**To: design team. Subject: kick-off, dual-arm micromanipulator microscope station**

Failure-analysis and quality labs pick single particles off samples by hand and lose many on the way to the spectrometer. We will sell them a bench station with two motorised needle arms under a video microscope. We build and service it ourselves: 40 a year, at most €15,000 build cost each, and €3,000 for all tooling.

**Work**
- Particles from 5 µm up; needle steps of 0.5 µm or finer.
- Each needle sweeps at least 18 × 18 × 25 mm and carries a tool of up to 0.2 kg.
- The needle's approach angle is changed by hand, from below 20° to above 28°. The tip then stays within 2 mm.
- Samples weigh up to 2 kg: boards of 200 × 150 × 15 mm, with a field of 80 × 40 mm in reach. Parts up to 60 mm tall are only viewed.
- Particles are set down on a glass window, 13 mm across and 1 mm thick, that comes within 1 mm of the image centre while the sample stays in place.
- Every motorised straight movement runs end to end in 20 s.

**Given**
- Motorised zoom, 0.9 to 10x, with an 18 mm lamp port; C-mount camera; objective 31 mm across with 14 mm working distance. Light from above and below.
- Needles with 1 mm shanks.
- 24 V, 120 W mains adapter; RS-485 and USB from a PC.

**Limits**
- Bench space 650 wide, 750 deep, 750 high, cables included; 35 kg.
- If microscope and sample are driven together, they press with no more than 100 N, and the movement stops by itself.
- A stop button cuts all drives. IEC 61010-1 applies.
- It travels by van, assembled. A service engineer swaps a needle arm on site with hand tools.
- Clean lab, 18 to 28 °C. Nothing may drop dust or grease on the sample.

# The design

## What the needles and the lens ask for

The needle must pass under the objective's edge. With the tip in focus, a needle at 32° is 15.5 × tan 32° = 9.7 mm high there, which leaves 4.3 mm below the lens. At 40° only 1 mm is left. I set the angles at 16°, 24° and 32°.

Focus must reach from the stage glass to the top of a 60 mm part. I give it 70 mm: 15 mm below the focus for a 14 mm sample and 55 mm above it.

## Who moves: microscope, needles or sample

| Question | Chosen | Rejected, and why |
|---|---|---|
| Where the needles stand | On the microscope's carriage, so the tips stay near focus | On the base: they need over 60 mm of Z travel to clear a tall part, and must follow every change of focus |
| What moves for focus | The head, 89 N with both tools | The stage is lighter to lift, about 64 N with a sample, but it pushes up with the drive's full force, far over 100 N |
| Where the glass window waits | On its own swinging arm | On the stage: beside a 200 × 150 mm board it lies over 80 mm off centre, out of the stage's travel |
| Arm screws | M6 × 0.5 with a spring | 2 mm ball screw: 10 µm a full step, four times as coarse |

The stage stands on two fixed legs, so a hand that leans on it loads no lift. One 60 × 60 mm column carries the head. The electronics for stage, focus and transfer sit in a low box at the left, under the parked transfer arm.

## A head that lands with only its own weight

The head's lug rests on the focus nut and isn't bolted to it. Driven onto an obstacle, the nut leaves the lug. A microswitch opens after 0.4 mm and the controller stops the motor. A jaw under the nut limits the gap to 1 mm.

A 0.42 N m motor turns an M8 × 1 screw. At half torque and 20% efficiency it gives 2π × 0.21 × 0.2 / 0.001 = 264 N against 89 N. The fine thread holds the head without a brake.

Two size 9 rails with four carriages guide it. If all the weight hung on the optical axis, 116 mm from the screw that bears it, each pair of carriages would take 89 × 116 / 67 = 154 N. One carriage is rated at 1.86 kN.

## Six slides, all the same

Both arms need X, Y and Z. One slide design serves all six, so 240 a year are made instead of three lots of 80. X and Y use 20 mm between two stop pins; Z uses 30 mm.

- **Step:** 0.5 mm / 200 = 2.5 µm a full step, 0.08 µm at 1/32 step.
- **Play:** a coil spring of 11 to 20 N keeps the nut on one flank. On the Z slide it must outweigh the table with its tool, about 6 N.
- **Force:** 2π × 0.03 × 0.13 / 0.0005 = 49 N at half torque, against the spring's 20 N and some friction.
- **Guide:** one long preloaded carriage, pushed against a shoulder.

## Changing the angle without losing the tip

A plain hinge at the knob, 160 mm from the tip, would throw the tip 22 mm for 8°. Instead the tool hangs on a plate with a slot curved about a point 4 mm ahead of the tip. The operator slackens the knob, lifts the plate 5 mm out of its notch, swings it and drops it into the next. A pin in a groove keeps it on its arc. From 16° to 32° the tip moves 2 × 4 × sin 8° = 1.1 mm.

## Stage and transfer

The top is 232 × 168 mm and travels 100 × 50 mm. Each axis has two rails, four carriages and an 8 × 2 ball screw. A 0.26 N m motor gives 2π × 0.13 × 0.7 / 0.002 = 286 N, far more than rolling friction under a 2 kg sample needs.

The transfer arm swings the window through 90° on a radius of 260 mm. Its underside is 17 mm above the stage glass, so it clears a 15 mm board by 2 mm. Gears of 18 and 90 teeth turn 0.03 N m into 0.15 N m. The wheel is split and sprung against play. An M4 set screw ends the swing.

## Materials and processes at 40 a year

The tooling limit rules out moulds and dies.

| Pieces | Material | Process, and what it asks |
|---|---|---|
| Plates, slides, links, mounts | Aluminium 6061-T6 | Milled, anodised; inside corners get a cutter's radius |
| Column | Aluminium 6063-T6 | Stock extrusion, sawn and tapped |
| Covers, boxes | Aluminium 5052-H32 | Laser-cut; 1.2 mm where folded, with gaps at the corners |
| Curved arm hoods | PA12 | Powder printed, painted |
| Arm and focus screws, ring nuts, tool parts | Stainless 303 | Turned |
| Screw nuts | Phosphor bronze | Turned or milled |
| Transfer shaft, pinion, wheels | C45, brass, 6061-T6 | Turned or milled; teeth hobbed |
| Cable clamp, cable grip | Acetal, EPDM | Milled, laser-cut |

Motors, rails, bearings, ball screws, optics, lamps and sockets are bought.

## Leads that move

Four identical driver boards run all the motors. One sits in each arm box, so a single 9 mm cable serves each arm. Camera, zoom and lamp cables rise in loops over the column and run down behind it. Clips hold both ends of the moving loops under the stage and inside the arms. The sockets and the stop button are fixed to the base, so once the transfer arm and its hub are off, the box lifts off without unplugging anything.

## Building and servicing

1. Feet, base and column.
2. The stage, upward from its legs.
3. The focus slide, built on the bench and bolted on with its saddle.
4. Side plates and microscope.
5. Each arm, built and tried as a unit, hung with four M4 screws and one plug.
6. Transfer, boards, cables and box.
7. Homing; then both tips and the window are centred in the image.

For the van, the head is run down onto its stop and an M4 screw locks it there.

## Check against the brief

| Target | Verdict |
|---|---|
| 0.5 µm steps, 5 µm particles | Commanded step 0.08 µm; what the tip does is to be tested, as there are no encoders |
| Sweep 18 × 18 × 25 mm | Missed under the lens: the slides travel 20 × 20 × 30 mm, but the objective stands only 14 mm above the focus, and the controller bars the room near it. The lens is given, so I ask the buyer: how much of the sweep is needed under it? |
| 0.2 kg tool | Z keeps 11 − 6 = 5 N of spring force at its weakest end; tip sag to be tested |
| Angle below 20° to above 28°, tip within 2 mm | Angles met: 16° to 32°. The tip moves 1.1 mm, and play in the notches adds to that; to be tested |
| 2 kg, 200 × 150 × 15 mm, field 80 × 40 mm | Met: top 232 × 168 mm, field 100 × 50 mm; a large board lies steady only with the stage glass taken out; 50 mm off centre, 20 N shifts only 20 × 50 / 132 = 8 N between the Y rails |
| View 60 mm parts | Met: focus reaches 69 mm above the glass |
| Window within 1 mm | To be tested; a twelfth of a turn of the set screw moves it 1.1 mm, so setting is touchy |
| 20 s end to end | Met by focus and arms, the slowest in 70 / 5 = 14 s; the stage needs 100 / 10 = 10 s, but whether the springs that its nuts have yet to get will hold with 2 kg on it is to be tested |
| Light from above and below | From above, met: an LED lamp sits on the zoom's 18 mm port. From below, a 50 mm hole would light only within 25 mm of the stage's centre, and the field reaches 40 mm; so the stage insert has an opening of 90 × 50 mm, 5 mm more than the field on every side, under a glass of 100 × 60 mm. Its rim shades part of the beam at the field's edge; the brightness there is to be tested |
| 24 V, 120 W | About 80 W estimated with all motors at full current; to be tested |
| 650 × 750 × 750 mm | Met: about 540 × 645 × 645 mm with cable loops, which leaves 110 mm for the plugs at the left; with the head raised the loops bulge up to about 50 mm higher |
| 35 kg | About 30 kg, estimated; to be weighed |
| 100 N, stops by itself | Missed sideways: the stage can push a tall part against the objective with up to 560 N on one axis, 792 N on both. Each ball nut must sit between preloaded springs that give way at 25 N and open a switch that stops stage and focus; how nut, springs and switch fit into the links has to be worked out. Both axes and the head's weight then make √(25² + 25² + 89²) = 96 N, which lets each spring's force rise to 32 N until the motors stop; that rise has to be worked out, and the push is to be tested. Downward, 89 N by weight until the nut has run 1 mm ahead; stopping before that is to be tested |
| Stop button | Met: it breaks the 24 V to all four boards |
| IEC 61010-1 | To be tested; nothing inside exceeds 24 V. It covers crushing too, so the stage's force must come down first |
| Travels assembled | To be tested: head locked, arms held by their screws; the stage and the transfer arm can drift and need packing |
| Arm swap on site | Met: four M4 screws, reached from below, and one plug; the tips must be centred again |
| No dust or grease | To be tested; the covers leave gaps and have no seals. Those round the Z slides hang over the edge of a large board, and open below they would let grease drop on it, so each has a floor |
| 18 to 28 °C | Not shown: how far warmth moves the tips in the image has to be worked out from the materials between lens and needle, then tested with warm motors |
| €15,000 and €3,000 tooling | Not costed; a priced parts list is due before release. Served by the one slide design, the one driver board, the folded covers and the printed hoods |

Only the controller's limits keep a needle off the objective and off the other needle. That stays open: before release each arm needs a limit that works without the controller, and how it fits has to be worked out.

The model below still has the stage at full force. No station is released until that is put right, each arm has its limit and the buyer has answered on the sweep.

design.py (build123d, millimetres) builds the pieces and their assembly, and ends with product, the parts list, where each made piece names the folder of its shop programs. Its other words: bodies: what moves as one, the first standing still; joins: how the copies of a body hold; joints: a tree, each at 0 in the pose drawn; stops: copies that meet at the end of a range; couples: gears, screws, belts and cables; followers: pushed along until they touch; springs: their two ends; cables: drawn only; order: each copy with the way it comes from, and how far; show: about six seconds of the product at work; carries: the load of its use; yearly: how many are made in a year; spec: the ratings, loads, sizes and flows of such a product; drives: what moves each axis; tools: tool points with their payload. Part 1 of 5:

FILE: design.py
"""Dual-arm micro-sampling station: a zoom video microscope and two needle arms on one focus carriage, over an XY stage."""
import math
from collections import defaultdict
from contextlib import contextmanager
from types import SimpleNamespace as Sizes

from build123d import *

# The optical axis stands at x = y = 0. A pair of numbers is a span, from and to.

# ---- Threads and fits
PITCH = {2: 0.4, 2.5: 0.45, 3: 0.5, 4: 0.7, 5: 0.8, 6: 1, 8: 1.25}
TAP_DRILL = {2: 1.6, 2.5: 2.05, 3: 2.5, 4: 3.3, 5: 4.2, 6: 5, 8: 6.8}
CLEARANCE = {2: 2.4, 2.5: 2.9, 3: 3.4, 4: 4.5, 5: 5.5, 6: 6.6, 8: 9}
COUNTERBORE = {2: 4.4, 2.5: 5.2, 3: 6.2, 4: 8, 5: 10, 6: 11, 8: 14}
CAP_HEAD = {2: 3.8, 2.5: 4.5, 3: 5.5, 4: 7, 5: 8.5, 6: 10, 8: 13}  # ISO 4762
BUTTON_HEAD = {2.5: (4.7, 1.4), 3: (5.7, 1.65), 5: (9.5, 2.75), 8: (14, 4.4)}  # ISO 7380
HEX_KEY = {2: 1.5, 2.5: 2, 3: 2.5, 4: 3, 5: 4, 6: 5, 8: 6}
SUNK_HEAD = 2.24  # ISO 10642, in thread diameters
LEAD_IN, PRESS, SLIP = 0.3, 0.04, 0.04
TIGHT, SNUG = 0.02, 0.01  # the seats of dowels and of bearings are this much under size
SHEET, BEND, SEAM, CORNER = 1.2, 1.2, 0.3, 0.5  # covers: thickness, inside radius, gap to the neighbours, gap at the folded corners
OVERRUN = 1  # hard stops stand this far past each range
SHOULDER = 1  # height of the edge that each rail and leading carriage is pushed against before its screws are tightened
DOWEL = (3, 10)  # locating pins: half is pressed into one piece, and half slips into the other

# ---- Axes
FOCUS_RANGE, STAGE_X_RANGE, STAGE_Y_RANGE = (-15, 55), (-50, 50), (-39, 11)
ZOOM_RANGE = (-90, 90)
ARM_TRAVEL = {"X": 20, "Y": 20, "Z": 30}  # the controller fences off the objective within these, and homes each arm X outward first, then Y, then Z
INDEX_ANGLES = (16, 24, 32)
TOOL_ANGLE = {"left": INDEX_ANGLES[1], "right": INDEX_ANGLES[2]}
HAND = {"left": -1, "right": 1}
TIP_Z, ARM_X, KNOB_RISE = 149, 120, 112  # the needles swing about a point just ahead of their tips; the knobs stand beside and above it
WORKING_DISTANCE = 14

# ---- Screw drives: sizes run from the screw's shoulder toward the motor
NEMA11 = Sizes(side=28, length=32, holes=23, screw=2.5, deep=2.5, corner=2.5, shaft=20, flat=0)
NEMA17 = Sizes(side=42.3, length=34, holes=31, screw=3, deep=4.5, corner=4.5, shaft=20, flat=0.5)
FOCUS_MOTOR_LENGTH, ARM_SHAFT_LENGTH, MOTOR_PILOT, MOTOR_SHAFT = 40, 9, (22, 2), 5
FINE = Sizes(name="Small", journal=4, outer=9, width=4, flange=(10.3, 1), wall=5.9, nut=(7, 2), pitch=0.7, thread=(7.5, 12), tip=(3, 6), coupling=(13, 13), face=29, motor=NEMA11, key=3)
HEAVY = Sizes(name="Large", journal=6, outer=17, width=6, flange=None, lip=(14, 1.5), nut=(10, 3), pitch=0.75, thread=(11.5, 17), tip=(4, 7), coupling=(16, 18), face=48, motor=NEMA17, key=4)
TAIL = Sizes(depth=4, pilot=0.1, run_out=1.5, mouth=0.8)  # the hexagon socket in each screw's free end; its pilot and mouth are this much over the key
RING_NUT = Sizes(d=20, pitch=1, bore=14.5, t=5, nose=(16.5, 1), slot=(3, 1.5))  # holds a pair of angular-contact bearings against their lip
THRUST_SEAT = (-HEAVY.lip[1], 2 * HEAVY.width + RING_NUT.t + 0.5)  # from the lip's outside to the mouth of the ring nut's thread
ARM_SCREW = Sizes(d=6, lead=0.5, length=69, nut=9, body=8, collar=(11, 1.5))  # a micrometer thread: 2.5 um a full step
FOCUS_SCREW, FOCUS_NUT = Sizes(d=8, lead=1, length=135), Sizes(width=24.6, y=(100, 124), height=14, top=284)
BALL_SCREW = Sizes(d=8, lead=2, x_length=126, y_length=76, nut=14, body=12, flange=(27, 18, 4), circle=21)
RAIL = Sizes(width=9, height=6.5, pitch=20, top=10, block=20, across=15)  # size 9 miniature guide
SHORT_BLOCK, LONG_BLOCK = Sizes(length=28.9, along=10), Sizes(length=39.9, along=16)
TRIP = 3.5  # a Hall switch trips when its magnet has come this near, give or take 0.7; the controller homes on it and counts steps from there
SENSOR, FOCUS_SENSOR = (Sizes(switches=gap, holes=gap + 13, size=(gap + 19, 9)) for gap in (ARM_TRAVEL["Z"] + 2 * TRIP, FOCUS_RANGE[1] - FOCUS_RANGE[0] + 2 * TRIP))  # limit sensor boards
DRIVER = Sizes(size=(100, 64), holes=(91, 55), stand=6)  # three-axis driver board
MOTOR_SOCKETS, SENSOR_SOCKETS = ([(x, y) for x in (-27, 0, 27)] for y in (-26, 26))  # on the driver board
SUPPLY_SOCKETS, LAMP_SOCKET, PLUG_HEIGHT = [(-43, 5), (43, 5)], (43, -12), 8
SUPPLY_RISE = 19  # a wire runs straight for this much more above a supply socket, whose plug is 16.5 high
FEED = Sizes(d=5, rise=27)  # four 2 mm wires of 0.5 mm2 take 24 V and the line on to the next board; between the drive box's two they rise this far
CLIP = Sizes(width=8, t=1, offset=6, end=4)  # nylon P-clips for M3
BOARD, MAGNET, LONG_MAGNET = 1.6, (3, 2), (3, 4)
ARM_PIN, STAGE_PIN = (3, 16), (4, 12)  # hardened stop pins
PANEL = Sizes(t=3, bend=3, hole=16.2)  # the fixed plates that carry the M16 sockets and the stop button, so that no cover has a lead on it

# ---- Base and column
FOOT, BASE_T = (40, 25), 20
BASE_TOP = FOOT[1] + BASE_T
BASE_OUTLINE = [(-335, -287), (-175, -287), (-175, -125), (185, -125), (185, 286), (-175, 286), (-175, 85), (-335, 85)]  # front and sides
FEET = [(-255, -250), (-305, 20), (160, -100), (160, 260), (-150, 260)]
COLUMN, COLUMN_Y, COLUMN_H, SLOT_PITCH = 60, 202, 515, 30
COLUMN_THREADS = (22, 16)  # their depths at the foot and at the top
COLUMN_FACE = COLUMN_Y - COLUMN / 2
SLOT = Sizes(mouth=8.2, lip=2.2, room=16.5, depth=9)  # slot 8 of the 30 series
BRACKET = Sizes(reach=38, height=60, t=10, root=8, hole=25, rise=42)  # column foot
CAP = Sizes(t=3, ear=68, way=(48, (38, 60)), cables=45)
OVER_COLUMN = {"focus motor": (3, -14), "camera": (4, -7), "zoom": (6, 1), "lamp": (3.8, 9)}  # each cable's diameter and its x in the cap
GRIP, SQUEEZE = Sizes(width=56, y=(31, 49), t=3), 0.3  # the rubber comb on the cap, and how much a grip pinches its cable
STOP = Sizes(size=(58, 35, 38), z=124, bolt=9, sink=8, plate=20, screws=49)
SADDLE = Sizes(t=32, z=(219, 520), foot=13, bolts=(213, 497), keys=(239, 469), key=(8, 2, 20), dowels=(240, 410))  # its foot
SLOT_NUT = 16

# ---- Focus slide and carriage
FOCUS = Sizes(width=56, rail_y=99, front=79.5, z=(219, 423), post=7, rails=38, rail=196, screw_y=116, floor=134, channel=25, plate=8, spare=(132, 381), plate_spare=111)
FOCUS_BACK, FOCUS_BLOCKS, FOCUS_BOLTS = COLUMN_FACE - SADDLE.t, (259, 326), (265, 385)  # blocks and bolts
FOCUS_RAIL_Z = FOCUS.z[1] - FOCUS.rail / 2
FOCUS_TOP = FOCUS.z[1] + FOCUS.plate
FOCUS_SHOULDER = FOCUS_TOP - HEAVY.face
FOCUS_WALL = FOCUS_SHOULDER + THRUST_SEAT[0]
FOCUS_COVER = Sizes(width=54, t=1.5, screws=38)
MOTOR_COVER = Sizes(size=(53, 60), posts=22, post_y=87, height=50, notch=(6, 2.5))
GROMMET = Sizes(hole=6, bore=4, flange=(9, 1.5), groove=1.5)
KEEPER = Sizes(gap=1, t=6)  # the lug's jaw under the nut: the head and the nut can part by the gap and no more
LUG_WINDOW = (FOCUS_NUT.top - FOCUS_NUT.height - KEEPER.gap, FOCUS_NUT.top)
LUG = Sizes(width=17, z=(LUG_WINDOW[0] - KEEPER.t, FOCUS_WALL - FOCUS_RANGE[1] - OVERRUN), spine=99.5, back=129, screws=(274, 318), magnet=293)  # it stops under the bearing wall
SWITCH = Sizes(size=(19.8, 10.2, 6.4), holes=9.5, hole=2.35, foot=2.9, plunger=(2, -2.5), lugs=(-8, 0.8, 8), lug=(0.5, 6.4, 3.2))  # subminiature microswitch
LIFT_OFF = Sizes(x=-0.5, y=99.5, pressed=8.1, pocket=(110, (283, 308)))  # the plunger's tip, from the switch's holes: 8.9 free, 8.4 closed, 8.5 open again, 7.9 home
LIFT_LEAD = Sizes(z=304, groove=(4, 2.5), gap=(277, 308), moving=(31.5, 288), fixed=(116.5, 285))  # the switch's lead: its way across the table's back, and its two clips
TRANSIT = Sizes(m=4, length=16, lock=85, stowed=94.5)  # for carrying, the table is run down onto its stop and screwed to it from below
FOCUS_SENSOR_X, FOCUS_SENSOR_Z = 5.5, LUG.magnet + sum(FOCUS_RANGE) / 2  # its screws lie beside the lead screw
CARRIAGE = Sizes(z=(218, 349), width=84, rib=12, face=54, t=8, web_top=341, shoulder=2)  # at the top of its travel the web leaves 26 for a finger under the motor plate
SCOPE_PLATE = Sizes(t=10, corner=8, screws=72, rows=(280, 308, 336), dowels=250)
SIDE = Sizes(t=10, knee=170, screws=[(61, 343), (61, 293), (61, 225), (74, 258)], dowels=[(66, 240), (66, 322)])
SHELF = Sizes(x=181, y=(96, 252), z=(221, 231), screws=(108, 152, 196, 240))
ARM_BOX = Sizes(x=196, height=70, seam=152, front_posts=[(173, 108), (62, 108)], lid_posts=[(173, 175), (173, 240), (61, 128)], window=((95, 153), (122, 182)), lug=(124, 7), socket=(150, 51), clip_post=(176, 212), clip_high=33)
SOCKET_PLATE = Sizes(width=30, top=63.5, screws=18)  # on the shelf's rear edge
SIDE_X = CARRIAGE.width / 2 + SIDE.t
BOX_TOP = SHELF.z[1] + ARM_BOX.height + SHEET

# ---- Arm slides, six alike: x runs along the travel, the motor is at -x
SLIDE = Sizes(bed=6, half=36, width=40, axis=23, head=30, top=31, table=40, skirt=11, grid=28, rail=71, plate=2, plate_screws=20, pins=-15, sensor=15.5, flange=4, rib=11, post=17, grip=11.5, clip=(-52, 14))
SLIDE_SHOULDER = SLIDE.half - FINE.flange[1]
NUT_SEAT = 3 - SLIDE.table / 2
SLEEVE = Sizes(d=8, bore=6.8, flange=(10.5, 1), recess=(12, 1.5), length=28.5)  # guides the preload spring, and keeps it off the screw; the table's recess passes over its flange
PRELOAD = Sizes(wire=0.9, outer=10.2, coils=23, free=94, fitted=SLIDE.half - SLEEVE.flange[1] - NUT_SEAT - ARM_SCREW.body)  # 11 to 20 N; an upright table weighs 6 N with its tool
STACK_X, STACK_Y, ARM_BOARD = 97, 152, (118, 212)
RISER = Sizes(foot=6.5, height=12, neck=26, length=36, screws=13, dowels=28)
BRIDGE = Sizes(width=30, height=16, screws=18, hood=(128, 176), end=184, clip=(132, 4))
RISER_Z = SHELF.z[1] + 2 * SLIDE.top
BRIDGE_Z = RISER_Z + RISER.height

# ---- Arm covers, carriers, angle plates and tools
COVER = Sizes(width=74, front=37, back=84, corner=(11, 16), z=(209, 334), screws=(245, 311), slot=(36, 68), floor=50)
BACK_PLATE_T = 7
HOOD = Sizes(top=365, crest=82, sweep=(104, 340), level=(138, 326), end=200, low=304, wall=2, edge=2)
CARRIER = Sizes(width=38, height=94, t=6, front=30, post=34, finger=(61, 13), rise=2)
PLATE = Sizes(t=5, outer=204, low=-10, top=99, nose=93, lift=5, slot=6.1, index=199, sight=2.4)
GUIDE = Sizes(pin=(3, 8), out=2.5, groove=(3.05, 3), funnel=0.85, run_on=1.2)  # a pin in the carrier's finger, and its groove in the plate's back
STUD_R, STUD_ANGLE = math.hypot(ARM_X, KNOB_RISE), math.degrees(math.atan2(KNOB_RISE, ARM_X))
PIN_ANGLE = math.degrees(math.asin((KNOB_RISE + CARRIER.rise) / PLATE.index))
PLATE_FRONT, STUD_OUT = CARRIER.front - PLATE.t, 19.5
KNOB = Sizes(d=46, height=16, hub=(24, 2), rim=10, dish=(22, 2.5), dimples=38.6, ball=8, pair=29, count=5, scallop=1.2, stud=6)
DRAG_WASHER, WAVE_WASHER = (8.4, 16, 1.6), Sizes(bore=12.8, d=15.6, t=0.2, high=0.9)  # in the knob's hub; they press the slackened plate with 20 N
CLAMP = Sizes(at=103, width=18, tab=12, reach=27, pivot=(8.5, -1), pin=2.5, fixed=(-16, -13), moving=(-4.5, -2), spring=17, seat=1.5, screws=10, opens=28)
SPRING_WELL = Sizes(depth=6, floor=1, boss=9)  # the clamp spring's seat, in a boss behind the fixed tab
CLAMP_SPRING = Sizes(wire=0.9, outer=6, coils=9, free=20, fitted=CLAMP.moving[0] - CLAMP.fixed[1] + CLAMP.seat + SPRING_WELL.depth)  # 20 N on the handle; the tabs open with 18 N
HANDLE = Sizes(d=4, end=178, stub=(3, 6), relief=(2.2, 1.5))  # tool sizes count from the tip
CHUCK = Sizes(d=6.5, grip=(47, 61), nose=34, thread=(5, 0.8), neck=(3.2, 3), slit=(0.4, 11), bore=1.05)
CHUCK_NUT = Sizes(d=8.5, span=(28, 44), cone=7, bore=1.2)
COLLAR, NEEDLE = (10, 5), Sizes(d=1, wire=0.5, span=(4, 42))

# ---- Microscope
SAMPLE = Sizes(size=(21, 16, 14), at=(8, 7))
OBJECTIVE = Sizes(d=31, length=43, ring=(33.5, 6), thread=26)
ZOOM = Sizes(d=47, block=(46, (-26, 18), (213, 252)), corner=7, ring=(292, 319), rows=12, top=375, seams=(329, 358.5, 363.5), housing=(48, (12, 34), 363), adapter=(30.5, 389), plug=(-10, 28), screws=(30, (269, 360)))
MOUNT = Sizes(width=50, back=(8, 267), zoom_screws=(28, 226), plate_screws=(36, (238, 260)), dowels=249, lip=3)
CAMERA = Sizes(side=28, z=(395, 425), seam=412, plug=(18, 8, 20), plug_at=(3, -8))
LAMP_Y, MIRROR_Z = -41, 226
MIRROR = Sizes(width=30, front=-56, top=246, low=216, spigot=(18, 6), bore=12, cover=(29, 28), screws=(22.5, 21), glass=(18, 1.5))
LAMP_TUBE = Sizes(d=22, foot=(25, 5), collar=(26, 22, 32), height=44, spigot=(16, 6), slot=35, holes=(-90, -150), flats=23, bore=11)
LAMP = Sizes(d=23, height=24, seam=9, core=9, fins=4, fin=1.2, pitch=6, room=11, cable=(5.2, 7.4))
LAMP_TOP = LAMP.height + LAMP.fins * LAMP.pitch
CENTRING = Sizes(d=4, out=2, z=380, angles=(0, 120, 240))  # the screws of the camera's adapter
LAMP_RUN = [(-1, -27, 374), (-27, -11, 402)]  # the lamp's cable runs straight past the last of them
TIE = Sizes(wire=1, along=0.3, tails=[(-4, 2, 8), (10, 1, -6)])  # and is tied to it
LED = (10, 3)
LENS = Sizes(d=12, edge=1.5, radius=7.75, seat=39.5)  # the collector, f 15, with the LED at its focus
FILTER = Sizes(x=(-32, 11), width=15, t=3, windows=(9.5, 5), travel=19, play=0.2, recess=1.2, flank=40)
FILTER_SLOT = (-FILTER.width / 2, (FILTER.width + FILTER.t + FILTER.play) / 2)  # the slider's round front edge runs in the slot's round front end
PLUNGER = Sizes(d=4, length=9, ball=2.5, stroke=0.8, gap=0.2, sink=0.4)  # its nose stands a gap from the slider, and its ball sinks into the notches

# ---- Sample stage; its middle lies STAGE_Y behind the optical axis
STAGE_Y, STAGE_TOP = 14, 130
LEG = Sizes(x=(78, 100), y=(-37, 93), top=83, flare=16, toe=6, screws=(-31.5, 87.5), screw_x=84, ways=[(96, 9), (28, 21)])
BOTTOM = Sizes(width=180, y=(-59, 95), t=20, rails=132, rail=152, blocks=(-17, 53), light=36, inner=40)
MIDDLE = Sizes(x=(-116, 120), y=(-87, 70), z=(104, 120.5), rails=80, rail=212, blocks=76, window=(36, 54), ledge=5, pin=-58, sensor=60, post=(-57, -91.5), rest=-124, hanger=-108, clips=((25, 100), 5.5))
TOP = Sizes(size=(232, 168), t=9, front_lip=(12, 4), rear_lip=(4, 2.5), window=(150, 54), plugs=(176, 152), holes=(200, 126), ridge=(108, 2.5, 1.5), edge_holes=(-2.2, -6.4))
INSERT = Sizes(size=(172, 108), t=3, corner=12, screws=(120, 96), window=(90, 50), seat=1)  # the window is 5 larger than the field on every side
GLASS = Sizes(size=(100, 60), t=4, corner=5)
DRIVE_Z, BLOCK = 92.5, Sizes(side=43, ear=(13, 5), screws=(8, 20, 32), screw_y=29, cover=(18, 38), cover_y=11, chamber=22, grip=36.5)
X_DRIVE = (80, STAGE_Y + MIDDLE.y[0] - BLOCK.side / 2, DRIVE_Z)  # the screws' shoulders
Y_DRIVE = (MIDDLE.x[1] + BLOCK.side / 2, 16, DRIVE_Z)
LINK = Sizes(boss=(28, 19), foot=(42, 6), screws=22, dowels=35, x_at=61, y_at=50, x_screw_z=121, stop=110, stop_out=5.5)
X_COVER = Sizes(x=(-112, 165), y=(-119, -73.3), inside=125, low=70)
Y_COVER = Sizes(y=(-73, 101))
FLOOR = Sizes(t=1.5, inner=102, motors=(150, -85, 86), gap=0.5)  # closes both drive covers from below, and ends short of the motors' leads
STAGE_CLIP = (139, -28)  # the fixed end of the stage leads' loop
LIGHT = Sizes(d=30, height=34, screws=40)  # transmitted light

# ---- Drive box and transfer arm
DRIVE_BOX = Sizes(x=(-327, -187), y=(-280, 75), height=70, posts=[(-235, 66), (-315, 66), (-315, -268), (-200, -268)], boards=[(-257, -110), (-257, -200)])
STOP_BUTTON, STOP_HEAD, SOCKETS, SOCKET_Z = (-304, -54), 30, (-20, 10, 40), 80
SOCKET_PANEL = Sizes(y=(-75, 58), height=62.5, foot=-296, screws=(STOP_BUTTON[1], 46), shelf=38, key_hole=5, opening=((-33, 53), 60))  # stands behind an opening in the box's left wall
PANEL_X, PANEL_TOP = DRIVE_BOX.x[0] + SHEET + SEAM, DRIVE_BOX.height - SEAM
CABLE_WAY = Sizes(y=(-20, 56), height=21)  # into the drive box
CABLE_CLAMP = Sizes(x=-176, t=12, y=(-28, 68), height=24, screws=(-21, 61), grip=10)
CLAMP_STEPS = [(-14, -6, 3), (-6, 0.5, 2), (0.5, 5, 3), (19.5, 29.5, 18), (29.5, 34.5, 3.8), (34.5, 41.5, 6), (41.5, 46.5, 4), (46.5, 50.5, 3), (50.5, 54, 4)]  # from y, to y, and the cables' height there
TRANSFER = Sizes(reach=260, swing=90, tower=42, height=51, ledge=4, shaft=8, play=0.02, bearing=(16, 5), flange=(18, 1.1), wall=45, arm_z=150, arm_t=5, disc=(13, 1), hub=(24, 12), screws=16, bolts=30, sensor=15.5, magnet=17,
                 flat=(0.5, 8), slots=(3, 2.5), stops=19, dog=45)
HUB_DOWELS = (45, 225)  # on the circle of the arm's two screws
ADJUSTER = Sizes(m=4, length=12, lug=(10, 7), rise=3.3)  # the set screw that ends the swing; a twelfth of a turn moves the disc by 1.1
GEAR = Sizes(module=0.8, pinion=18, wheel=90, width=5, backlash=0.06, hub=6.5, wheel_hub=20, land=10, pinion_hub=12, wheel_screw=3, pinion_screw=3.5)
GEAR_CENTRES = GEAR.module * (GEAR.pinion + GEAR.wheel) / 2
SPLIT = Sizes(width=3, boss=(12, 10.2), groove=(11.5, 1.1), r=22, angles=(135, 315), pocket=(6.4, 2.1, 1.1))  # the wheel's sprung half
SPLIT_SPRING = Sizes(wire=0.4, outer=4, coils=10, free=13, fitted=10)  # wound up by two teeth, the pair presses the flanks with 63 N mm, 0.24 N at the disc
CIRCLIP = Sizes(t=1, lug=3.3, back=1.8, hole=1.7, gap=3.3)  # DIN 471, 12 x 1

X, Y, Z = Vector(1, 0, 0), Vector(0, 1, 0), Vector(0, 0, 1)
ON_FLOOR = (Align.CENTER, Align.CENTER, Align.MIN)
CUT = Mode.SUBTRACT


# ======== Features
def span(size, middle=0):
    return middle - size / 2, middle + size / 2


def less(values, datum):
    return tuple(v - datum for v in values)


def grid(xs, ys, zs):
    return [(x, y, z) for x in xs for y in ys for z in zs]


def polar(radius, angle):
    return radius * math.cos(math.radians(angle)), radius * math.sin(math.radians(angle))


def facing(at, way, across=None):
    """The place at a point whose z axis runs along the way."""
    return Plane(origin=at, z_dir=way, x_dir=across).location


def block(x, y, z, radius=0, along=Axis.Z, mode=Mode.ADD):
    """A box over three spans; with a radius, its edges along one axis are round."""
    with BuildPart() as box:
        with Locations((min(x), min(y), min(z))):
            Box(*(abs(b - a) for a, b in (x, y, z)), align=Align.MIN)
        if radius:
            fillet(box.edges().filter_by(along), radius)
    add(box.part, mode=mode)


def boss(d, z, at=(0, 0), mode=Mode.ADD):
    with Locations((*at, min(z))):
        Cylinder(d / 2, abs(z[1] - z[0]), align=ON_FLOOR, mode=mode)


def outline(points, plane=Plane.XY, radii=None):
    """A closed sketch through corner points; radii rounds the corners that it lists by number."""
    with BuildSketch(plane) as sketch:
        with BuildLine():
            Polyline(*points, close=True)
        make_face()
        for k, radius in (radii or {}).items():
            fillet(sketch.vertices().sort_by_distance((*points[k], 0))[0], radius)
    return sketch.sketch


def turned(points, mode=Mode.ADD):
    """Revolves a profile of (radius, z) about the z axis."""
    revolve(outline(points, Plane.XZ), Axis.Z, mode=mode)


def shaped_hole(profile, spots, way):
    with BuildPart() as cutter:
        turned([(0, 0), *profile, (0, profile[-1][1])])
    with Locations(*[facing(spot, way) for spot in spots]):
        add(cutter.part, mode=CUT)


def drilled(d, spots, way, depth):
    shaped_hole([(d / 2, 0), (d / 2, depth)], spots, way)


def reamed(d, spots, way, depth, blind=False):
    """A hole of H7 with its lead-in; a blind one has the drill's run-out under it."""
    drill = round(d) - 0.15
    run_out = [(drill / 2, depth), (drill / 2, depth + 0.8)] if blind else []
    shaped_hole([(d / 2 + LEAD_IN, 0), (d / 2, LEAD_IN), (d / 2, depth), *run_out], spots, way)


def tapped(m, spots, way, depth, through=False):
    """A metric thread; a blind one has the tap drill's run-out under it."""
    run_out = [] if through else [(TAP_DRILL[m] / 2, depth), (TAP_DRILL[m] / 2, depth + 2 * PITCH[m])]
    shaped_hole([(m / 2, 0), (m / 2, depth), *run_out], spots, way)


def counterbored(m, spots, way, depth, sink):
    shaped_hole([(COUNTERBORE[m] / 2, 0), (COUNTERBORE[m] / 2, sink), (CLEARANCE[m] / 2, sink), (CLEARANCE[m] / 2, depth)], spots, way)


def countersunk(m, spots, way, depth):
    head, hole = SUNK_HEAD * m / 2, CLEARANCE[m] / 2
    shaped_hole([(head, 0), (hole, head - hole), (hole, depth)], spots, way)


def dowel_holes(spots, way, pressed=False):
    reamed(DOWEL[0] - TIGHT if pressed else DOWEL[0] + TIGHT, spots, way, DOWEL[1] / 2 + (not pressed), blind=True)


def thrust_seat(shoulder, way):
    """Seen from the motor: the ring nut's thread and its run-out, the seat of both bearings, and their lip. The way points at the screw."""
    ring, seat, (lip, t), mouth = RING_NUT.d / 2, HEAVY.outer / 2, HEAVY.lip, THRUST_SEAT[1]
    core, start = ring - RING_NUT.pitch / 2, RING_NUT.t + 1.5 * RING_NUT.pitch
    profile = [(ring, 0), (ring, RING_NUT.t), (core, RING_NUT.t), (core, start), (seat + LEAD_IN, start), (seat, start + LEAD_IN), (seat, mouth), (lip / 2, mouth), (lip / 2, mouth + t)]
    shaped_hole(profile, [Vector(shoulder) - mouth * way], way)


def rail_groove(middle):
    """Two spans across a rail: the groove in which its carriages run, and its seat, whose first wall is the rail's shoulder."""
    groove = span(RAIL.block + 3, middle)
    return groove, (middle - RAIL.width / 2, groove[1])


def magnet_seats(spots, way):
    drilled(MAGNET[0] + 0.1, spots, way, MAGNET[1])


def magnet_spots(travel):
    """Where two magnets lie along a table, so that each trips its switch at one end of the travel and nowhere else.
    They lie between the switches if there is room for the travel, and outside them if not."""
    room = SENSOR.switches - 2 * TRIP - travel
    return span(room if room >= 0 else SENSOR.switches + 2 * TRIP + travel)


def rail_holes(length):
    count = int((length - 10) // RAIL.pitch) + 1
    return [(k - (count - 1) / 2) * RAIL.pitch for k in range(count)]


def both(centres, pitch):
    """The pair of holes, a pitch apart, about each centre."""
    return [v for centre in centres for v in span(pitch, centre)]


def motor_holes(motor, place):
    return [(place * Pos(spot)).position for spot in grid(span(motor.holes), span(motor.holes), [0])]


def tray(x, y, drop, sides):
    """A folded cover: its top's inside lies on z = 0, and a flange hangs from each of the sides named."""
    outer = BEND + SHEET
    edge = {"-x": -x[0], "+x": x[1], "-y": -y[0], "+y": y[1]}
    flat = {k: v - outer * (k in sides) for k, v in edge.items()}
    block((-flat["-x"], flat["+x"]), (-flat["-y"], flat["+y"]), (0, SHEET))
    for side in sides:
        turn, right, left = {"+x": (0, "-y", "+y"), "+y": (90, "+x", "-x"), "-x": (180, "+y", "-y"), "-y": (270, "-x", "+x")}[side]
        wide = [edge[k] - (SHEET + CORNER if "x" in side else SEAM) * (k in sides) for k in (right, left)]
        with BuildPart() as flange:
            with BuildSketch(Plane.XZ.offset(flat[right])):
                with Locations((flat[side], -BEND)):
                    Circle(outer)
                    Circle(BEND, mode=CUT)
                    Rectangle(outer, outer, align=Align.MIN, mode=Mode.INTERSECT)
            extrude(amount=-flat[right] - flat[left])
            wall = (edge[side] - SHEET, edge[side])
            block(wall, (-flat[right], flat[left]), (-outer, -BEND))
            block(wall, (-wide[0], wide[1]), (-drop, -outer))
        add(Rot(0, 0, turn) * flange.part)


def other_hand(part):
    with BuildPart() as piece:
        add(mirror(part, Plane.YZ, mode=Mode.PRIVATE))
    return piece.part


# ======== Base and column
def make_base_plate():
    with BuildPart() as plate:
        extrude(outline(BASE_OUTLINE, radii=dict.fromkeys(range(len(BASE_OUTLINE)), 12)), BASE_T, dir=Z)
        tapped(8, [(*at, 0) for at in FEET], Z, 13)
        counterbored(8, grid(span(SLOT_PITCH), span(SLOT_PITCH, COLUMN_Y), [0]), Z, BASE_T, 9)
        tapped(6, grid(span(SLOT_PITCH), span(COLUMN + 2 * BRACKET.hole, COLUMN_Y), [BASE_T]), -Z, 12)
        counterbored(5, grid(span(2 * LEG.screw_x), LEG.screws, [0]) + grid(span(TRANSFER.bolts, -TRANSFER.reach), [0], [0]), Z, BASE_T, 12)
        boards = [spot for middle in DRIVE_BOX.boards for spot in grid(*map(span, DRIVER.holes, middle), [BASE_T])]
        panel = grid([STOP_BUTTON[0]], SOCKET_PANEL.screws, [BASE_T])
        tapped(3, boards + panel + grid(span(LIGHT.screws), [0], [BASE_T]) + [(*at, BASE_T) for at in [*DRIVE_BOX.posts, STAGE_CLIP]], -Z, 7)
        dowel_holes(grid([-TRANSFER.reach], span(TRANSFER.bolts), [BASE_T]), -Z)
        tapped(4, grid([CABLE_CLAMP.x], CABLE_CLAMP.screws, [BASE_T]), -Z, 8)
    return plate.part


def column_section():
    """The extrusion's outline with its eight slots, and the cross-shaped hollow in its middle."""
    half, skin, hollow = COLUMN / 2, [], []
    bevel = (SLOT.room - SLOT.mouth) / 2
    flank = [(SLOT.mouth / 2, 0), (SLOT.mouth / 2, SLOT.lip), (SLOT.room / 2, SLOT.lip), (SLOT.room / 2, SLOT.depth - bevel), (SLOT.mouth / 2, SLOT.depth)]
    slot = [(-a, d) for a, d in flank] + flank[::-1]
    face = [(1 - half, -half), *[(centre + a, d - half) for centre in span(SLOT_PITCH) for a, d in slot], (half - 1, -half)]
    arm = [(-9, -9), (-4.5, -18), (-4.5, 2.5 - half), (4.5, 2.5 - half), (4.5, -18)]
    for _ in range(4):
        skin, hollow = skin + face, hollow + arm
        face, arm = [(-y, x) for x, y in face], [(-y, x) for x, y in arm]
    return skin, hollow


def make_column():
    skin, hollow = column_section()
    with BuildPart() as column:
        extrude(outline(skin), COLUMN_H, dir=Z)
        extrude(outline(hollow), COLUMN_H, dir=Z, mode=CUT)
        cores = span(SLOT_PITCH), span(SLOT_PITCH)
        drilled(TAP_DRILL[8], grid(*cores, [0]), Z, COLUMN_H)
        tapped(8, grid(*cores, [0]), Z, COLUMN_THREADS[0], through=True)
        tapped(8, grid(*cores, [COLUMN_H]), -Z, COLUMN_THREADS[1], through=True)
    return column.part


def make_column_foot():
    b = BRACKET
    with BuildPart() as foot:
        block(span(COLUMN), (0, b.reach), (0, b.t))
        block(span(COLUMN), (0, b.t), (0, b.height))
        fillet(foot.edges().filter_by(Axis.X).sort_by_distance((0, b.t, b.t))[0], b.root)
        drilled(CLEARANCE[6], grid(span(SLOT_PITCH), [b.hole], [b.t]), -Z, b.t)
        drilled(CLEARANCE[6], grid(span(SLOT_PITCH), [b.t], [b.rise]), -Y, b.t)
    return foot.part


def make_column_cap():  # its ear leads the microscope's cables down behind the column
    with BuildPart() as cap:
        block(span(COLUMN), (-COLUMN / 2, CAP.ear), (0, CAP.t), 3)
        drilled(CLEARANCE[8], grid(span(SLOT_PITCH), span(SLOT_PITCH), [0]), Z, CAP.t)
        block(span(CAP.way[0]), CAP.way[1], (0, CAP.t), 6, mode=CUT)
    return cap.part


def make_cable_grip():  # the cables are pushed into it from behind; it carries their weight and keeps them off the cap's edge
    with BuildPart() as grip:
        block(span(GRIP.width), GRIP.y, (0, GRIP.t), 2)
        for d, x in OVER_COLUMN.values():
            notch((x, CAP.cables), 90, 10, d - SQUEEZE, (0, GRIP.t))
    return grip.part


def make_cable_clamp():  # holds every cable down on the base before it enters the drive box
    c = CABLE_CLAMP
    with BuildPart() as clamp:
        block(span(c.t), c.y, (0, c.height))
        for *y, height in CLAMP_STEPS:
            block(span(c.t), y, (0, height - SQUEEZE), mode=CUT)
        counterbored(4, grid([0], c.screws, [c.height]), -Z, c.height, c.height - c.grip)
    return clamp.part


def make_stop_block():  # the saddle's two slot bars stand on its nuts, so the head can't sink below this setting when its bolts are slackened
    width, depth, height = STOP.size
    with BuildPart() as stop:
        block(span(width), (-depth, 0), (0, height))
        counterbored(6, grid(span(SLOT_PITCH), [-depth], [STOP.bolt]), Y, depth, STOP.sink)
        tapped(2.5, grid(span(STOP.screws), [-depth], [height - STOP.plate / 2]), Y, 6)
    return stop.part


def make_stop_plate():
    with BuildPart() as plate:
        block(span(STOP.size[0]), span(STOP.plate), (0, FOCUS_COVER.t), 1)
        drilled(CLEARANCE[2.5], grid(span(STOP.screws), [0], [0]), Z, FOCUS_COVER.t)
    return plate.part


def make_saddle():
    """Its lower bolts lie in a foot under the focus slide, so a key reaches all four; two keys in one slot square it to the column."""
    low, high = SADDLE.z
    lower, upper = less(SADDLE.bolts, low)
    width, rise, length = SADDLE.key
    with BuildPart() as saddle:
        block(span(COLUMN), (-SADDLE.t, 0), (0, high - low))
        block(span(COLUMN), (-BRACKET.t, 0), (-SADDLE.foot, 0))
        for z in less(SADDLE.keys, low):
            block(span(width, SLOT_PITCH / 2), (0, rise), span(length, z))
        block(span(22), (-SADDLE.t, -6), (50, FOCUS.z[1] - low - 10), 7, Axis.Y, CUT)  # lightening pocket
        drilled(CLEARANCE[6], grid(span(SLOT_PITCH), [-BRACKET.t], [lower]), Y, BRACKET.t)
        counterbored(6, grid(span(SLOT_PITCH), [-SADDLE.t], [upper]), Y, SADDLE.t, SADDLE.t - BRACKET.t)
        counterbored(4, grid(span(FOCUS.rails), [0], less(FOCUS_BOLTS, low)), -Y, SADDLE.t, SADDLE.t - BRACKET.t)
        dowel_holes(grid([FOCUS.rails / 2], [-SADDLE.t], less(SADDLE.dowels, low)), Y, pressed=True)
    return saddle.part


# ======== Focus slide; its pieces count y from the screw's axis and z from the body's lower end
def focus_y(*values):
    return less(values, FOCUS.screw_y)


def focus_z(*values):
    return less(values, FOCUS.z[0])


MOTOR_PLATE_SCREWS = span(FOCUS.width - 7.5), focus_y(104, 128)
MOTOR_PLATE_DOWELS = span(42), [0]  # they centre the motor on the screw


def make_focus_body():
    front, seat, floor, back = focus_y(FOCUS.front, FOCUS.rail_y, FOCUS.floor, FOCUS_BACK)
    shoulder, wall, top, sensor = focus_z(FOCUS_SHOULDER, FOCUS_WALL, FOCUS.z[1], FOCUS_SENSOR_Z)
    with BuildPart() as body:
        block(span(FOCUS.width), (seat, back), (0, top))
        block(span(FOCUS.width), (front, seat), (0, FOCUS.post))  # carries the cover and stops the table
        for hand in HAND.values():  # the rails' shoulders
            block((hand * (FOCUS.rails + RAIL.width) / 2, hand * FOCUS.width / 2), (seat - SHOULDER, seat), (FOCUS.post + 11, top))
        block(span(FOCUS.channel), (seat, floor), (FOCUS.post + 6, wall - 6), 5.5, Axis.Y, CUT)  # its walls keep the nut from turning
        for width, z in ((FOCUS.channel, (wall - 20, wall)), (RING_NUT.d + 8, (shoulder + THRUST_SEAT[1], top + 10))):  # either side of the bearing wall
            block(span(width), (seat, LUG.back - FOCUS.screw_y + 0.5), z, 3.5, Axis.Y, CUT)
        thrust_seat((0, 0, shoulder), -Z)
        drilled(CLEARANCE[FOCUS_SCREW.d], [(0, 0, 0)], Z, FOCUS.post + 7)  # the screw goes in here
        tapped(3, grid(span(FOCUS.rails), [seat], focus_z(*(FOCUS_RAIL_Z + at for at in rail_holes(FOCUS.rail)))), Y, 7)
        tapped(4, grid(span(FOCUS.rails), [back], focus_z(*FOCUS_BOLTS)), -Y, 12)
        dowel_holes(grid([FOCUS.rails / 2], [back], focus_z(*SADDLE.dowels)), -Y)
        tapped(2, grid([FOCUS_SENSOR_X], [floor], span(FOCUS_SENSOR.holes, sensor)), Y, back - floor, through=True)
        tapped(2.5, grid(*MOTOR_PLATE_SCREWS, [top]), -Z, 6)
        dowel_holes(grid(*MOTOR_PLATE_DOWELS, [top]), -Z, pressed=True)
        drilled(CLEARANCE[TRANSIT.m], [(0, *focus_y(TRANSIT.lock), 0)], Z, FOCUS.post)
        tapped(TRANSIT.m, [(0, *focus_y(TRANSIT.stowed), 0)], Z, FOCUS.post, through=True)  # the transit screw is kept here in use
        tapped(3, [(FOCUS.width / 2, *focus_y(LIFT_LEAD.fixed[0]), *focus_z(LIFT_LEAD.fixed[1]))], -X, 7)
        tapped(3, grid(span(FOCUS_COVER.screws), [front], [FOCUS.post / 2]), Y, 6)
        drilled(6.5, [(FOCUS.width / 2, floor - 4, sensor)], -X, (FOCUS.width - FOCUS.channel) / 2)  # sensor lead
        tapped(2.5, [(-FOCUS.width / 2, *focus_y(FOCUS.spare[0]), *focus_z(FOCUS.spare[1]))], X, 4)
    return body.part


def make_motor_plate():
    front, back = focus_y(FOCUS.front, FOCUS_BACK)
    with BuildPart() as plate:
        block(span(FOCUS.width), (front, back), (0, FOCUS.plate))
        reamed(MOTOR_PILOT[0] + 0.1, [(0, 0, FOCUS.plate)], -Z, FOCUS.plate)
        counterbored(3, motor_holes(NEMA17, Pos()), Z, FOCUS.plate, 3.5)
        tapped(3, grid(span(MOTOR_COVER.posts), focus_y(MOTOR_COVER.post_y), [FOCUS.plate]), -Z, FOCUS.plate, through=True)
        drilled(CLEARANCE[2.5], grid(*MOTOR_PLATE_SCREWS, [FOCUS.plate]), -Z, FOCUS.plate)
        reamed(DOWEL[0] + TIGHT, grid(*MOTOR_PLATE_DOWELS, [0]), Z, FOCUS.plate)
        tapped(3, grid(span(FOCUS_COVER.screws), [front], [FOCUS.plate / 2]), Y, 6)
        tapped(2.5, [(-FOCUS.width / 2, *focus_y(FOCUS.plate_spare), FOCUS.plate / 2)], X, 4)
    return plate.part


def make_focus_cover():
    height = FOCUS_TOP - FOCUS.z[0]
    with BuildPart() as cover:
        block(span(FOCUS_COVER.width), (0, height), (0, FOCUS_COVER.t), 1)
        drilled(CLEARANCE[3], grid(span(FOCUS_COVER.screws), (FOCUS.post / 2, height - FOCUS.plate / 2), [0]), Z, FOCUS_COVER.t)
    return cover.part


def make_motor_cover():
    width, depth = MOTOR_COVER.size
    front = FOCUS.front - FOCUS_COVER.t - FOCUS.screw_y
    with BuildPart() as cover:
        tray(span(width), (front, front + depth), MOTOR_COVER.height - SEAM, ["-x", "+x", "-y"])
        drilled(CLEARANCE[3], grid(span(MOTOR_COVER.posts), focus_y(MOTOR_COVER.post_y), [0]), Z, SHEET)
        drilled(GROMMET.hole, [(0, *focus_y(MOTOR_COVER.post_y), 0)], Z, SHEET)  # the motor's lead
        for y in MOTOR_PLATE_SCREWS[1]:  # the heads of the motor plate's screws show at its foot
            block(span(width), span(MOTOR_COVER.notch[0], y), span(2 * MOTOR_COVER.notch[1], -MOTOR_COVER.height), 2, Axis.X, CUT)
    return cover.part


TABLE_BACK = FOCUS.rail_y - RAIL.top
TABLE_STOP = FOCUS.z[0] + FOCUS.post - FOCUS_RANGE[0] + OVERRUN
SCOPE_DOWELS = grid(span(SCOPE_PLATE.screws), [CARRIAGE.face], [SCOPE_PLATE.dowels])


def make_focus_table():
    """A channel round the slide's cover: its web rides on the carriages, and its two ribs carry everything else."""
    face, back = focus_y(CARRIAGE.face, TABLE_BACK)
    web, half = back - CARRIAGE.t, CARRIAGE.width / 2
    with BuildPart() as table:
        block(span(CARRIAGE.width), (web, back), focus_z(TABLE_STOP, CARRIAGE.web_top))
        for z in ((TABLE_STOP, LIFT_LEAD.gap[0]), (LIFT_LEAD.gap[1], CARRIAGE.web_top)):  # the right carriages' shoulders; the switch's lead comes out between them
            block(((FOCUS.rails + RAIL.block) / 2, half - CARRIAGE.rib / 2), (back, back + CARRIAGE.shoulder), focus_z(*z))
        for hand in HAND.values():
            block((hand * (half - CARRIAGE.rib), hand * half), (face, back), focus_z(*CARRIAGE.z))
            tapped(4, [(hand * half, *focus_y(y), *focus_z(z)) for y, z in SIDE.screws], -hand * X, CARRIAGE.rib, through=True)
            dowel_holes([(hand * half, *focus_y(y), *focus_z(z)) for y, z in SIDE.dowels], -hand * X, pressed=True)
        dowel_holes([(x, face, *focus_z(z)) for x, _, z in SCOPE_DOWELS], Y, pressed=True)
        tapped(5, grid(span(SCOPE_PLATE.screws), [face], focus_z(*SCOPE_PLATE.rows)), Y, 12)
        counterbored(3, grid(both(span(FOCUS.rails), RAIL.across), [web], focus_z(*both(FOCUS_BLOCKS, SHORT_BLOCK.along))), Y, CARRIAGE.t, CARRIAGE.t - 3.5)
        counterbored(4, grid([0], [web], focus_z(*LUG.screws)), Y, CARRIAGE.t, CARRIAGE.t - 3.5)
        width, depth = LIFT_LEAD.groove
        block((-width / 2, half + width), (back - depth, back), span(width, *focus_z(LIFT_LEAD.z)), 1.8, Axis.Y, CUT)  # keeps the lead off the rail
        tapped(3, [(LIFT_LEAD.moving[0], back, *focus_z(LIFT_LEAD.moving[1]))], -Y, 7)
        tapped(TRANSIT.m, [(0, *focus_y(TRANSIT.lock), *focus_z(TABLE_STOP))], Z, 11)
    return table.part


def make_nut_lug():
    """It rests on the nut and reaches round under it; the lift-off switch lies in its side. Counts z from the nut's top."""
    front, spine, back, pocket, switch = focus_y(TABLE_BACK, LUG.spine, LUG.back, LIFT_OFF.pocket[0], LIFT_OFF.y)
    low, high, lower, upper, magnet = less((*LUG.z, *LUG.screws, LUG.magnet), FOCUS_NUT.top)
    with BuildPart() as lug:
        block(span(LUG.width), (front, back), (low, high))
        block(span(LUG.width), (spine, back), less(LUG_WINDOW, FOCUS_NUT.top), mode=CUT)
        block((LIFT_OFF.x, LUG.width), (front - 5, pocket), less(LIFT_OFF.pocket[1], FOCUS_NUT.top), mode=CUT)
        fillet(lug.edges().filter_by(Axis.X).sort_by_distance((LUG.width / 4, pocket, LIFT_OFF.pocket[1][1] - FOCUS_NUT.top))[0], 3.3)
        drilled(CLEARANCE[FOCUS_SCREW.d], [(0, 0, low)], Z, high - low)
        tapped(4, [(0, front, lower)], Y, spine - front, through=True)
        tapped(4, [(0, front, upper)], Y, 10)
        tapped(2, grid([LIFT_OFF.x], span(SWITCH.holes, switch), [LIFT_OFF.pressed]), -X, LUG.width / 2 + LIFT_OFF.x, through=True)
        magnet_seats([(FOCUS_SENSOR_X, back, magnet)], -Y)
    return lug.part


def screw_profile(drive, d, length):
    """A screw's thread below z = 0; above it the journal, the lock nut's thread and the coupling's seat."""
    tip, end = (drive.tip[0] - TIGHT) / 2, drive.thread[1] + drive.tip[1]
    journal = drive.journal / 2
    return [(0, -length), (d / 2 - 0.6, -length), (d / 2, 0.6 - length), (d / 2, 0), (journal, 0), (journal, drive.thread[1] - LEAD_IN), (journal - LEAD_IN, drive.thread[1]),
            (tip, drive.thread[1]), (tip, end - LEAD_IN), (tip - LEAD_IN, end), (0, end)]


def tail_socket(drive, length):
    """A key in the screw's free end holds it while its lock nut is tightened. The mouth is the cone for the lathe's centre."""
    pilot, mouth = (drive.key + TAIL.pilot) / 2, (drive.key + TAIL.mouth) / 2
    shaped_hole([(mouth, 0), (pilot, (mouth - pilot) / math.tan(math.radians(30))), (pilot, TAIL.depth + TAIL.run_out)], [(0, 0, -length)], Z)
    hexagon(drive.key, (-length, TAIL.depth - length), CUT)


def ring_nut_blank():
    r, bore, (nose, relief), t = RING_NUT.d / 2, RING_NUT.bore / 2, RING_NUT.nose, RING_NUT.t
    with BuildPart() as ring:
        turned([(bore, 0), (nose / 2, 0), (nose / 2, relief), (r - 0.6, relief), (r, relief + 0.6), (r, t), (bore, t)])
    return ring.part


def make_ring_nut():
    width, depth = RING_NUT.slot
    with BuildPart() as ring:
        add(ring_nut_blank())
        block(span(RING_NUT.d), span(width), (RING_NUT.t - depth, RING_NUT.t), mode=CUT)  # for a slotted key
    return ring.part


def make_focus_screw():
    with BuildPart() as screw:
        turned(screw_profile(HEAVY, FOCUS_SCREW.d, FOCUS_SCREW.length))
        tail_socket(HEAVY, FOCUS_SCREW.length)
    return screw.part


def make_focus_nut():
    """The lug rests on it, so the head comes down with its own 85 N. If the head lands on something, the nut leaves the lift-off switch, which opens after 0.4."""
    with BuildPart() as nut:
        block(span(FOCUS_NUT.width), focus_y(*FOCUS_NUT.y), (-FOCUS_NUT.height, 0), 2)
        drilled(FOCUS_SCREW.d, [(0, 0, 0)], -Z, FOCUS_NUT.height)
    return nut.part


# ======== Carriage
def make_microscope_plate():
    half, t, corner = SIDE_X, SCOPE_PLATE.t, SCOPE_PLATE.corner
    low, high = CARRIAGE.z
    with BuildPart() as plate:
        extrude(outline([(-half, 0), (-half, corner - t), (corner - half, -t), (half - corner, -t), (half, corner - t), (half, 0)]), high - low, dir=Z)
        counterbored(5, grid(span(SCOPE_PLATE.screws), [-t], less(SCOPE_PLATE.rows, low)), Y, t, 3)
        counterbored(4, grid(span(MOUNT.plate_screws[0]), [0], less(MOUNT.plate_screws[1], low)), -Y, t, 5)
        dowel_holes([(x, 0, z - low) for x, _, z in SCOPE_DOWELS], -Y)
        dowel_holes(grid(span(MOUNT.plate_screws[0]), [-t], [MOUNT.dowels - low]), Y)
    return plate.part


def make_right_side_plate():
    """Counts y from the carriage's face and z from the shelf's top."""
    front, rear, knee = less((*SHELF.y, SIDE.knee), CARRIAGE.face)
    low, high, box = less((*CARRIAGE.z, BOX_TOP), SHELF.z[1])
    with BuildPart() as plate:
        corners = [(0, low), (front - 6, low), (front - 6, -SHOULDER), (rear, -SHOULDER), (rear, box), (knee, high), (0, high)]
        extrude(outline(corners, Plane.YZ, {2: 5.5}), SIDE.t, dir=X)
        block((0, SIDE.t), (front + 25, rear - 20), (18, box - 14), 10, Axis.X, CUT)  # lightening window
        counterbored(4, [(SIDE.t, y - CARRIAGE.face, z - SHELF.z[1]) for y, z in SIDE.screws], -X, SIDE.t, 4)
        tapped(4, grid([SIDE.t / 2], less(SHELF.screws, CARRIAGE.face), [-SHOULDER]), Z, 13)
        dowel_holes([(0, y - CARRIAGE.face, z - SHELF.z[1]) for y, z in SIDE.dowels], X)
    return plate.part


def make_left_side_plate():
    return other_hand(make_right_side_plate())


LUG_X = SHELF.x - 7


def make_right_shelf():
    """Counts x from the optical axis and y from the middle of the slides; its top lies on z = 0."""
    t = SHELF.z[1] - SHELF.z[0]
    board = span(DRIVER.holes[0], ARM_BOARD[0]), span(DRIVER.holes[1], ARM_BOARD[1] - STACK_Y)
    with BuildPart() as shelf:
        block((CARRIAGE.width / 2, SHELF.x), less(SHELF.y, STACK_Y), (-t, 0))
        block((0, SIDE_X), less(SHELF.y, STACK_Y), (-SHOULDER, 0), mode=CUT)  # the side plate stands in this rebate
        block((board[0][0] + 8, board[0][1] - 8), (board[1][0] - 4, board[1][1] + 4), (3 - t, 0), 9, mode=CUT)
        counterbored(4, grid([SIDE_X - SIDE.t / 2], less(SHELF.screws, STACK_Y), [-t]), Z, t, 4)
        holes = grid(span(SLIDE.grid, STACK_X), span(SLIDE.grid), [0]) + grid(*board, [0]) + [(x, y - STACK_Y, 0) for x, y in [*ARM_BOX.front_posts, *ARM_BOX.lid_posts, ARM_BOX.clip_post, (LUG_X, ARM_BOX.lug[0])]]
        tapped(3, holes, -Z, 7)
        tapped(3, grid(span(SOCKET_PLATE.screws, ARM_BOX.socket[0]), [SHELF.y[1] - STACK_Y], [-t / 2]), -Y, 6)
    return shelf.part


def make_left_shelf():
    return other_hand(make_right_shelf())


def make_box_lug():  # takes the screw in the arm box's side
    reach = ARM_BOX.x - SHEET - LUG_X
    with BuildPart() as lug:
        block((-6, reach), span(12), (0, 2 * ARM_BOX.lug[1]))
        counterbored(3, [(0, 0, 2 * ARM_BOX.lug[1])], -Z, 2 * ARM_BOX.lug[1], 2 * ARM_BOX.lug[1] - 3)
        tapped(3, [(reach, 0, ARM_BOX.lug[1])], -X, 7)
    return lug.part

def make_socket_plate():  # carries the trunk's socket; counts y from the shelf's top
    shelf = SHELF.z[1] - SHELF.z[0]
    with BuildPart() as plate:
        block(span(SOCKET_PLATE.width), (-shelf, SOCKET_PLATE.top), (0, PANEL.t), 2)
        drilled(PANEL.hole, [(0, ARM_BOX.socket[1], 0)], Z, PANEL.t)
        drilled(CLEARANCE[3], grid(span(SOCKET_PLATE.screws), [-shelf / 2], [0]), Z, PANEL.t)
    return plate.part


def make_right_arm_box():
    """The box's front part, which slides off sideways."""
    box = ARM_BOX
    with BuildPart() as cover:
        tray((SIDE_X + SEAM, box.x), less((SHELF.y[0], box.seam), STACK_Y), box.height - SEAM, ["+x", "-y"])
        block((0, box.window[0][1]), less((box.window[1][0], SHELF.y[1]), STACK_Y), (0, SHEET), 4, mode=CUT)  # clears the riser
        drilled(CLEARANCE[3], [(x, y - STACK_Y, 0) for x, y in box.front_posts], Z, SHEET)
        drilled(4, [(box.x, box.lug[0] - STACK_Y, box.lug[1] - box.height)], -X, SHEET)
    return cover.part


def make_left_arm_box():
    return other_hand(make_right_arm_box())


def make_right_box_lid():  # slides off to the rear, and bares the driver board and the motors
    box, (across, (front, rear)) = ARM_BOX, ARM_BOX.window
    with BuildPart() as lid:
        tray((SIDE_X + SEAM, box.x), less((box.seam + SEAM, SHELF.y[1]), STACK_Y), box.height - SEAM, ["+x", "+y"])
        block((SIDE_X + SEAM, across[0]), less((front + SEAM, rear), STACK_Y), (0, SHEET))
        block(across, less((SHELF.y[0], rear), STACK_Y), (0, SHEET), 4, mode=CUT)
        drilled(CLEARANCE[3], [(x, y - STACK_Y, 0) for x, y in box.lid_posts], Z, SHEET)
        block(span(SOCKET_PLATE.width + 2 * CORNER, box.socket[0]), span(2 * SHEET, SHELF.y[1] - STACK_Y), (-box.height - 5, SOCKET_PLATE.top + CORNER - box.height), 2, Axis.Y, CUT)  # passes over the socket plate
    return lid.part


def make_left_box_lid():
    return other_hand(make_right_box_lid())


# ======== Arm slide
def stop_pin_spots():
    """The X and Y slides stop on two pins; the longer Z travel ends at the bearing wall and the end plate."""
    return grid(span(SLIDE.table + ARM_TRAVEL["X"] + 2 * OVERRUN + ARM_PIN[0]), [SLIDE.pins], [SLIDE.bed])


def make_slide_body():
    s = SLIDE
    face, wall, top = -SLIDE_SHOULDER - FINE.face, -s.half - FINE.wall, s.axis + NEMA11.side / 2
    with BuildPart() as body:
        block((face, s.half), span(s.width), (0, s.bed))
        block((face, -s.half), span(s.head), (0, top))
        block((face + s.flange, wall), span(s.head), (s.axis - 9, top), mode=CUT)  # room for the coupling
        for side in HAND.values():  # a key reaches the motor's screws on both sides of the rib and of the bearing wall
            block((face + s.flange, wall), (side * s.rib / 2, side * s.width), (s.bed, top), 3.3, mode=CUT)
            block((wall - 5, 0), (side * s.post / 2, side * s.width), (s.bed, top), mode=CUT)
        block((8 - s.half, s.half), (-RAIL.width / 2 - 3, -RAIL.width / 2), (s.bed, s.bed + SHOULDER))  # the rail's shoulder
        reamed(MOTOR_PILOT[0] + 0.1, [(face, 0, s.axis)], X, 2.5)
        drilled(15, [(face, 0, s.axis)], X, s.flange)
        reamed(FINE.outer - SNUG, [(wall, 0, s.axis)], X, FINE.wall)
        drilled(CLEARANCE[2.5], motor_holes(NEMA11, facing((face, 0, s.axis), X, Y)), X, s.flange)
        tapped(3, grid(rail_holes(s.rail), [0], [s.bed]), -Z, s.bed, through=True)
        countersunk(3, grid(span(s.grid), span(s.grid), [s.bed]), -Z, s.bed)  # their cones centre the slide on its seat
        tapped(3, grid([s.clip[0]], span(2 * s.clip[1]), [s.bed]), -Z, s.bed, through=True)
        tapped(2, grid(span(SENSOR.holes), [s.sensor], [s.bed]), -Z, s.bed, through=True)
        reamed(ARM_PIN[0] - TIGHT, stop_pin_spots(), -Z, s.bed)
        tapped(2.5, grid([s.half], span(s.plate_screws), [s.bed / 2]), -X, 7)
    return body.part


TABLE_DOWELS = grid([0], span(SLIDE.grid), [SLIDE.top])  # they aim the riser on a Y table, and the carrier on a Z table


def make_slide_table():
    s = SLIDE
    seat = s.bed + RAIL.top
    with BuildPart() as table:
        block(span(s.table), span(s.width), (s.skirt, s.top))
        block(span(s.table), (-RAIL.block / 2, RAIL.block / 2 + 1), (s.skirt, seat), mode=CUT)  # its first wall is the carriage's shoulder
        drilled(ARM_SCREW.collar[0] + 0.5, [(-s.table / 2, 0, s.axis)], X, NUT_SEAT + s.table / 2)
        reamed(ARM_SCREW.nut, [(NUT_SEAT, 0, s.axis)], X, ARM_SCREW.body)
        bore, (recess, deep) = PRELOAD.outer + 0.3, SLEEVE.recess
        profile = [(recess / 2, 0), (recess / 2, deep), (bore / 2 + LEAD_IN, deep), (bore / 2, deep + LEAD_IN), (bore / 2, s.table / 2 - NUT_SEAT - ARM_SCREW.body)]
        shaped_hole(profile, [(s.table / 2, 0, s.axis)], -X)  # guides the spring from outside
        counterbored(3, grid(span(LONG_BLOCK.along), span(RAIL.across), [s.top]), -Z, s.top - seat, s.top - seat - s.grip)
        tapped(3, grid(span(s.grid), span(s.grid), [s.top]), -Z, 7)
        dowel_holes(TABLE_DOWELS, -Z, pressed=True)
        magnet_seats(grid([0, *magnet_spots(ARM_TRAVEL["X"])], [s.sensor], [s.skirt]), Z)
    return table.part


def make_end_plate():
    with BuildPart() as plate:
        block(span(SLIDE.head), (0, SLIDE.top - 1), (0, SLIDE.plate), 2)
        drilled(CLEARANCE[2.5], grid(span(SLIDE.plate_screws), [SLIDE.bed / 2], [0]), Z, SLIDE.plate)
        drilled(SLEEVE.d + 0.2, [(0, SLIDE.axis, 0)], Z, SLIDE.plate)
    return plate.part


def make_spring_sleeve():
    """Its flange lies on the end plate, z = 0, and its short end is centred in the plate's hole."""
    r, bore, (flange, t) = SLEEVE.d / 2, SLEEVE.bore / 2, SLEEVE.flange
    with BuildPart() as sleeve:
        turned([(bore, -SLIDE.plate), (r, -SLIDE.plate), (r, 0), (flange / 2, 0), (flange / 2, t), (r, t), (r, SLEEVE.length - 1), (r - LEAD_IN, SLEEVE.length), (bore, SLEEVE.length)])
    return sleeve.part


def make_arm_screw():
    with BuildPart() as screw:
        turned(screw_profile(FINE, ARM_SCREW.d, ARM_SCREW.length))
        tail_socket(FINE, ARM_SCREW.length)
    return screw.part


def make_arm_nut():
    """A bronze bush for a press fit; its collar lies below z = 0."""
    screw = ARM_SCREW
    body, (collar, t) = (screw.nut + PRESS) / 2, screw.collar
    with BuildPart() as nut:
        turned([(screw.d / 2, -t), (collar / 2, -t), (collar / 2, 0), (body, 0), (body, screw.body - 0.6), (body - LEAD_IN, screw.body), (screw.d / 2, screw.body)])
    return nut.part
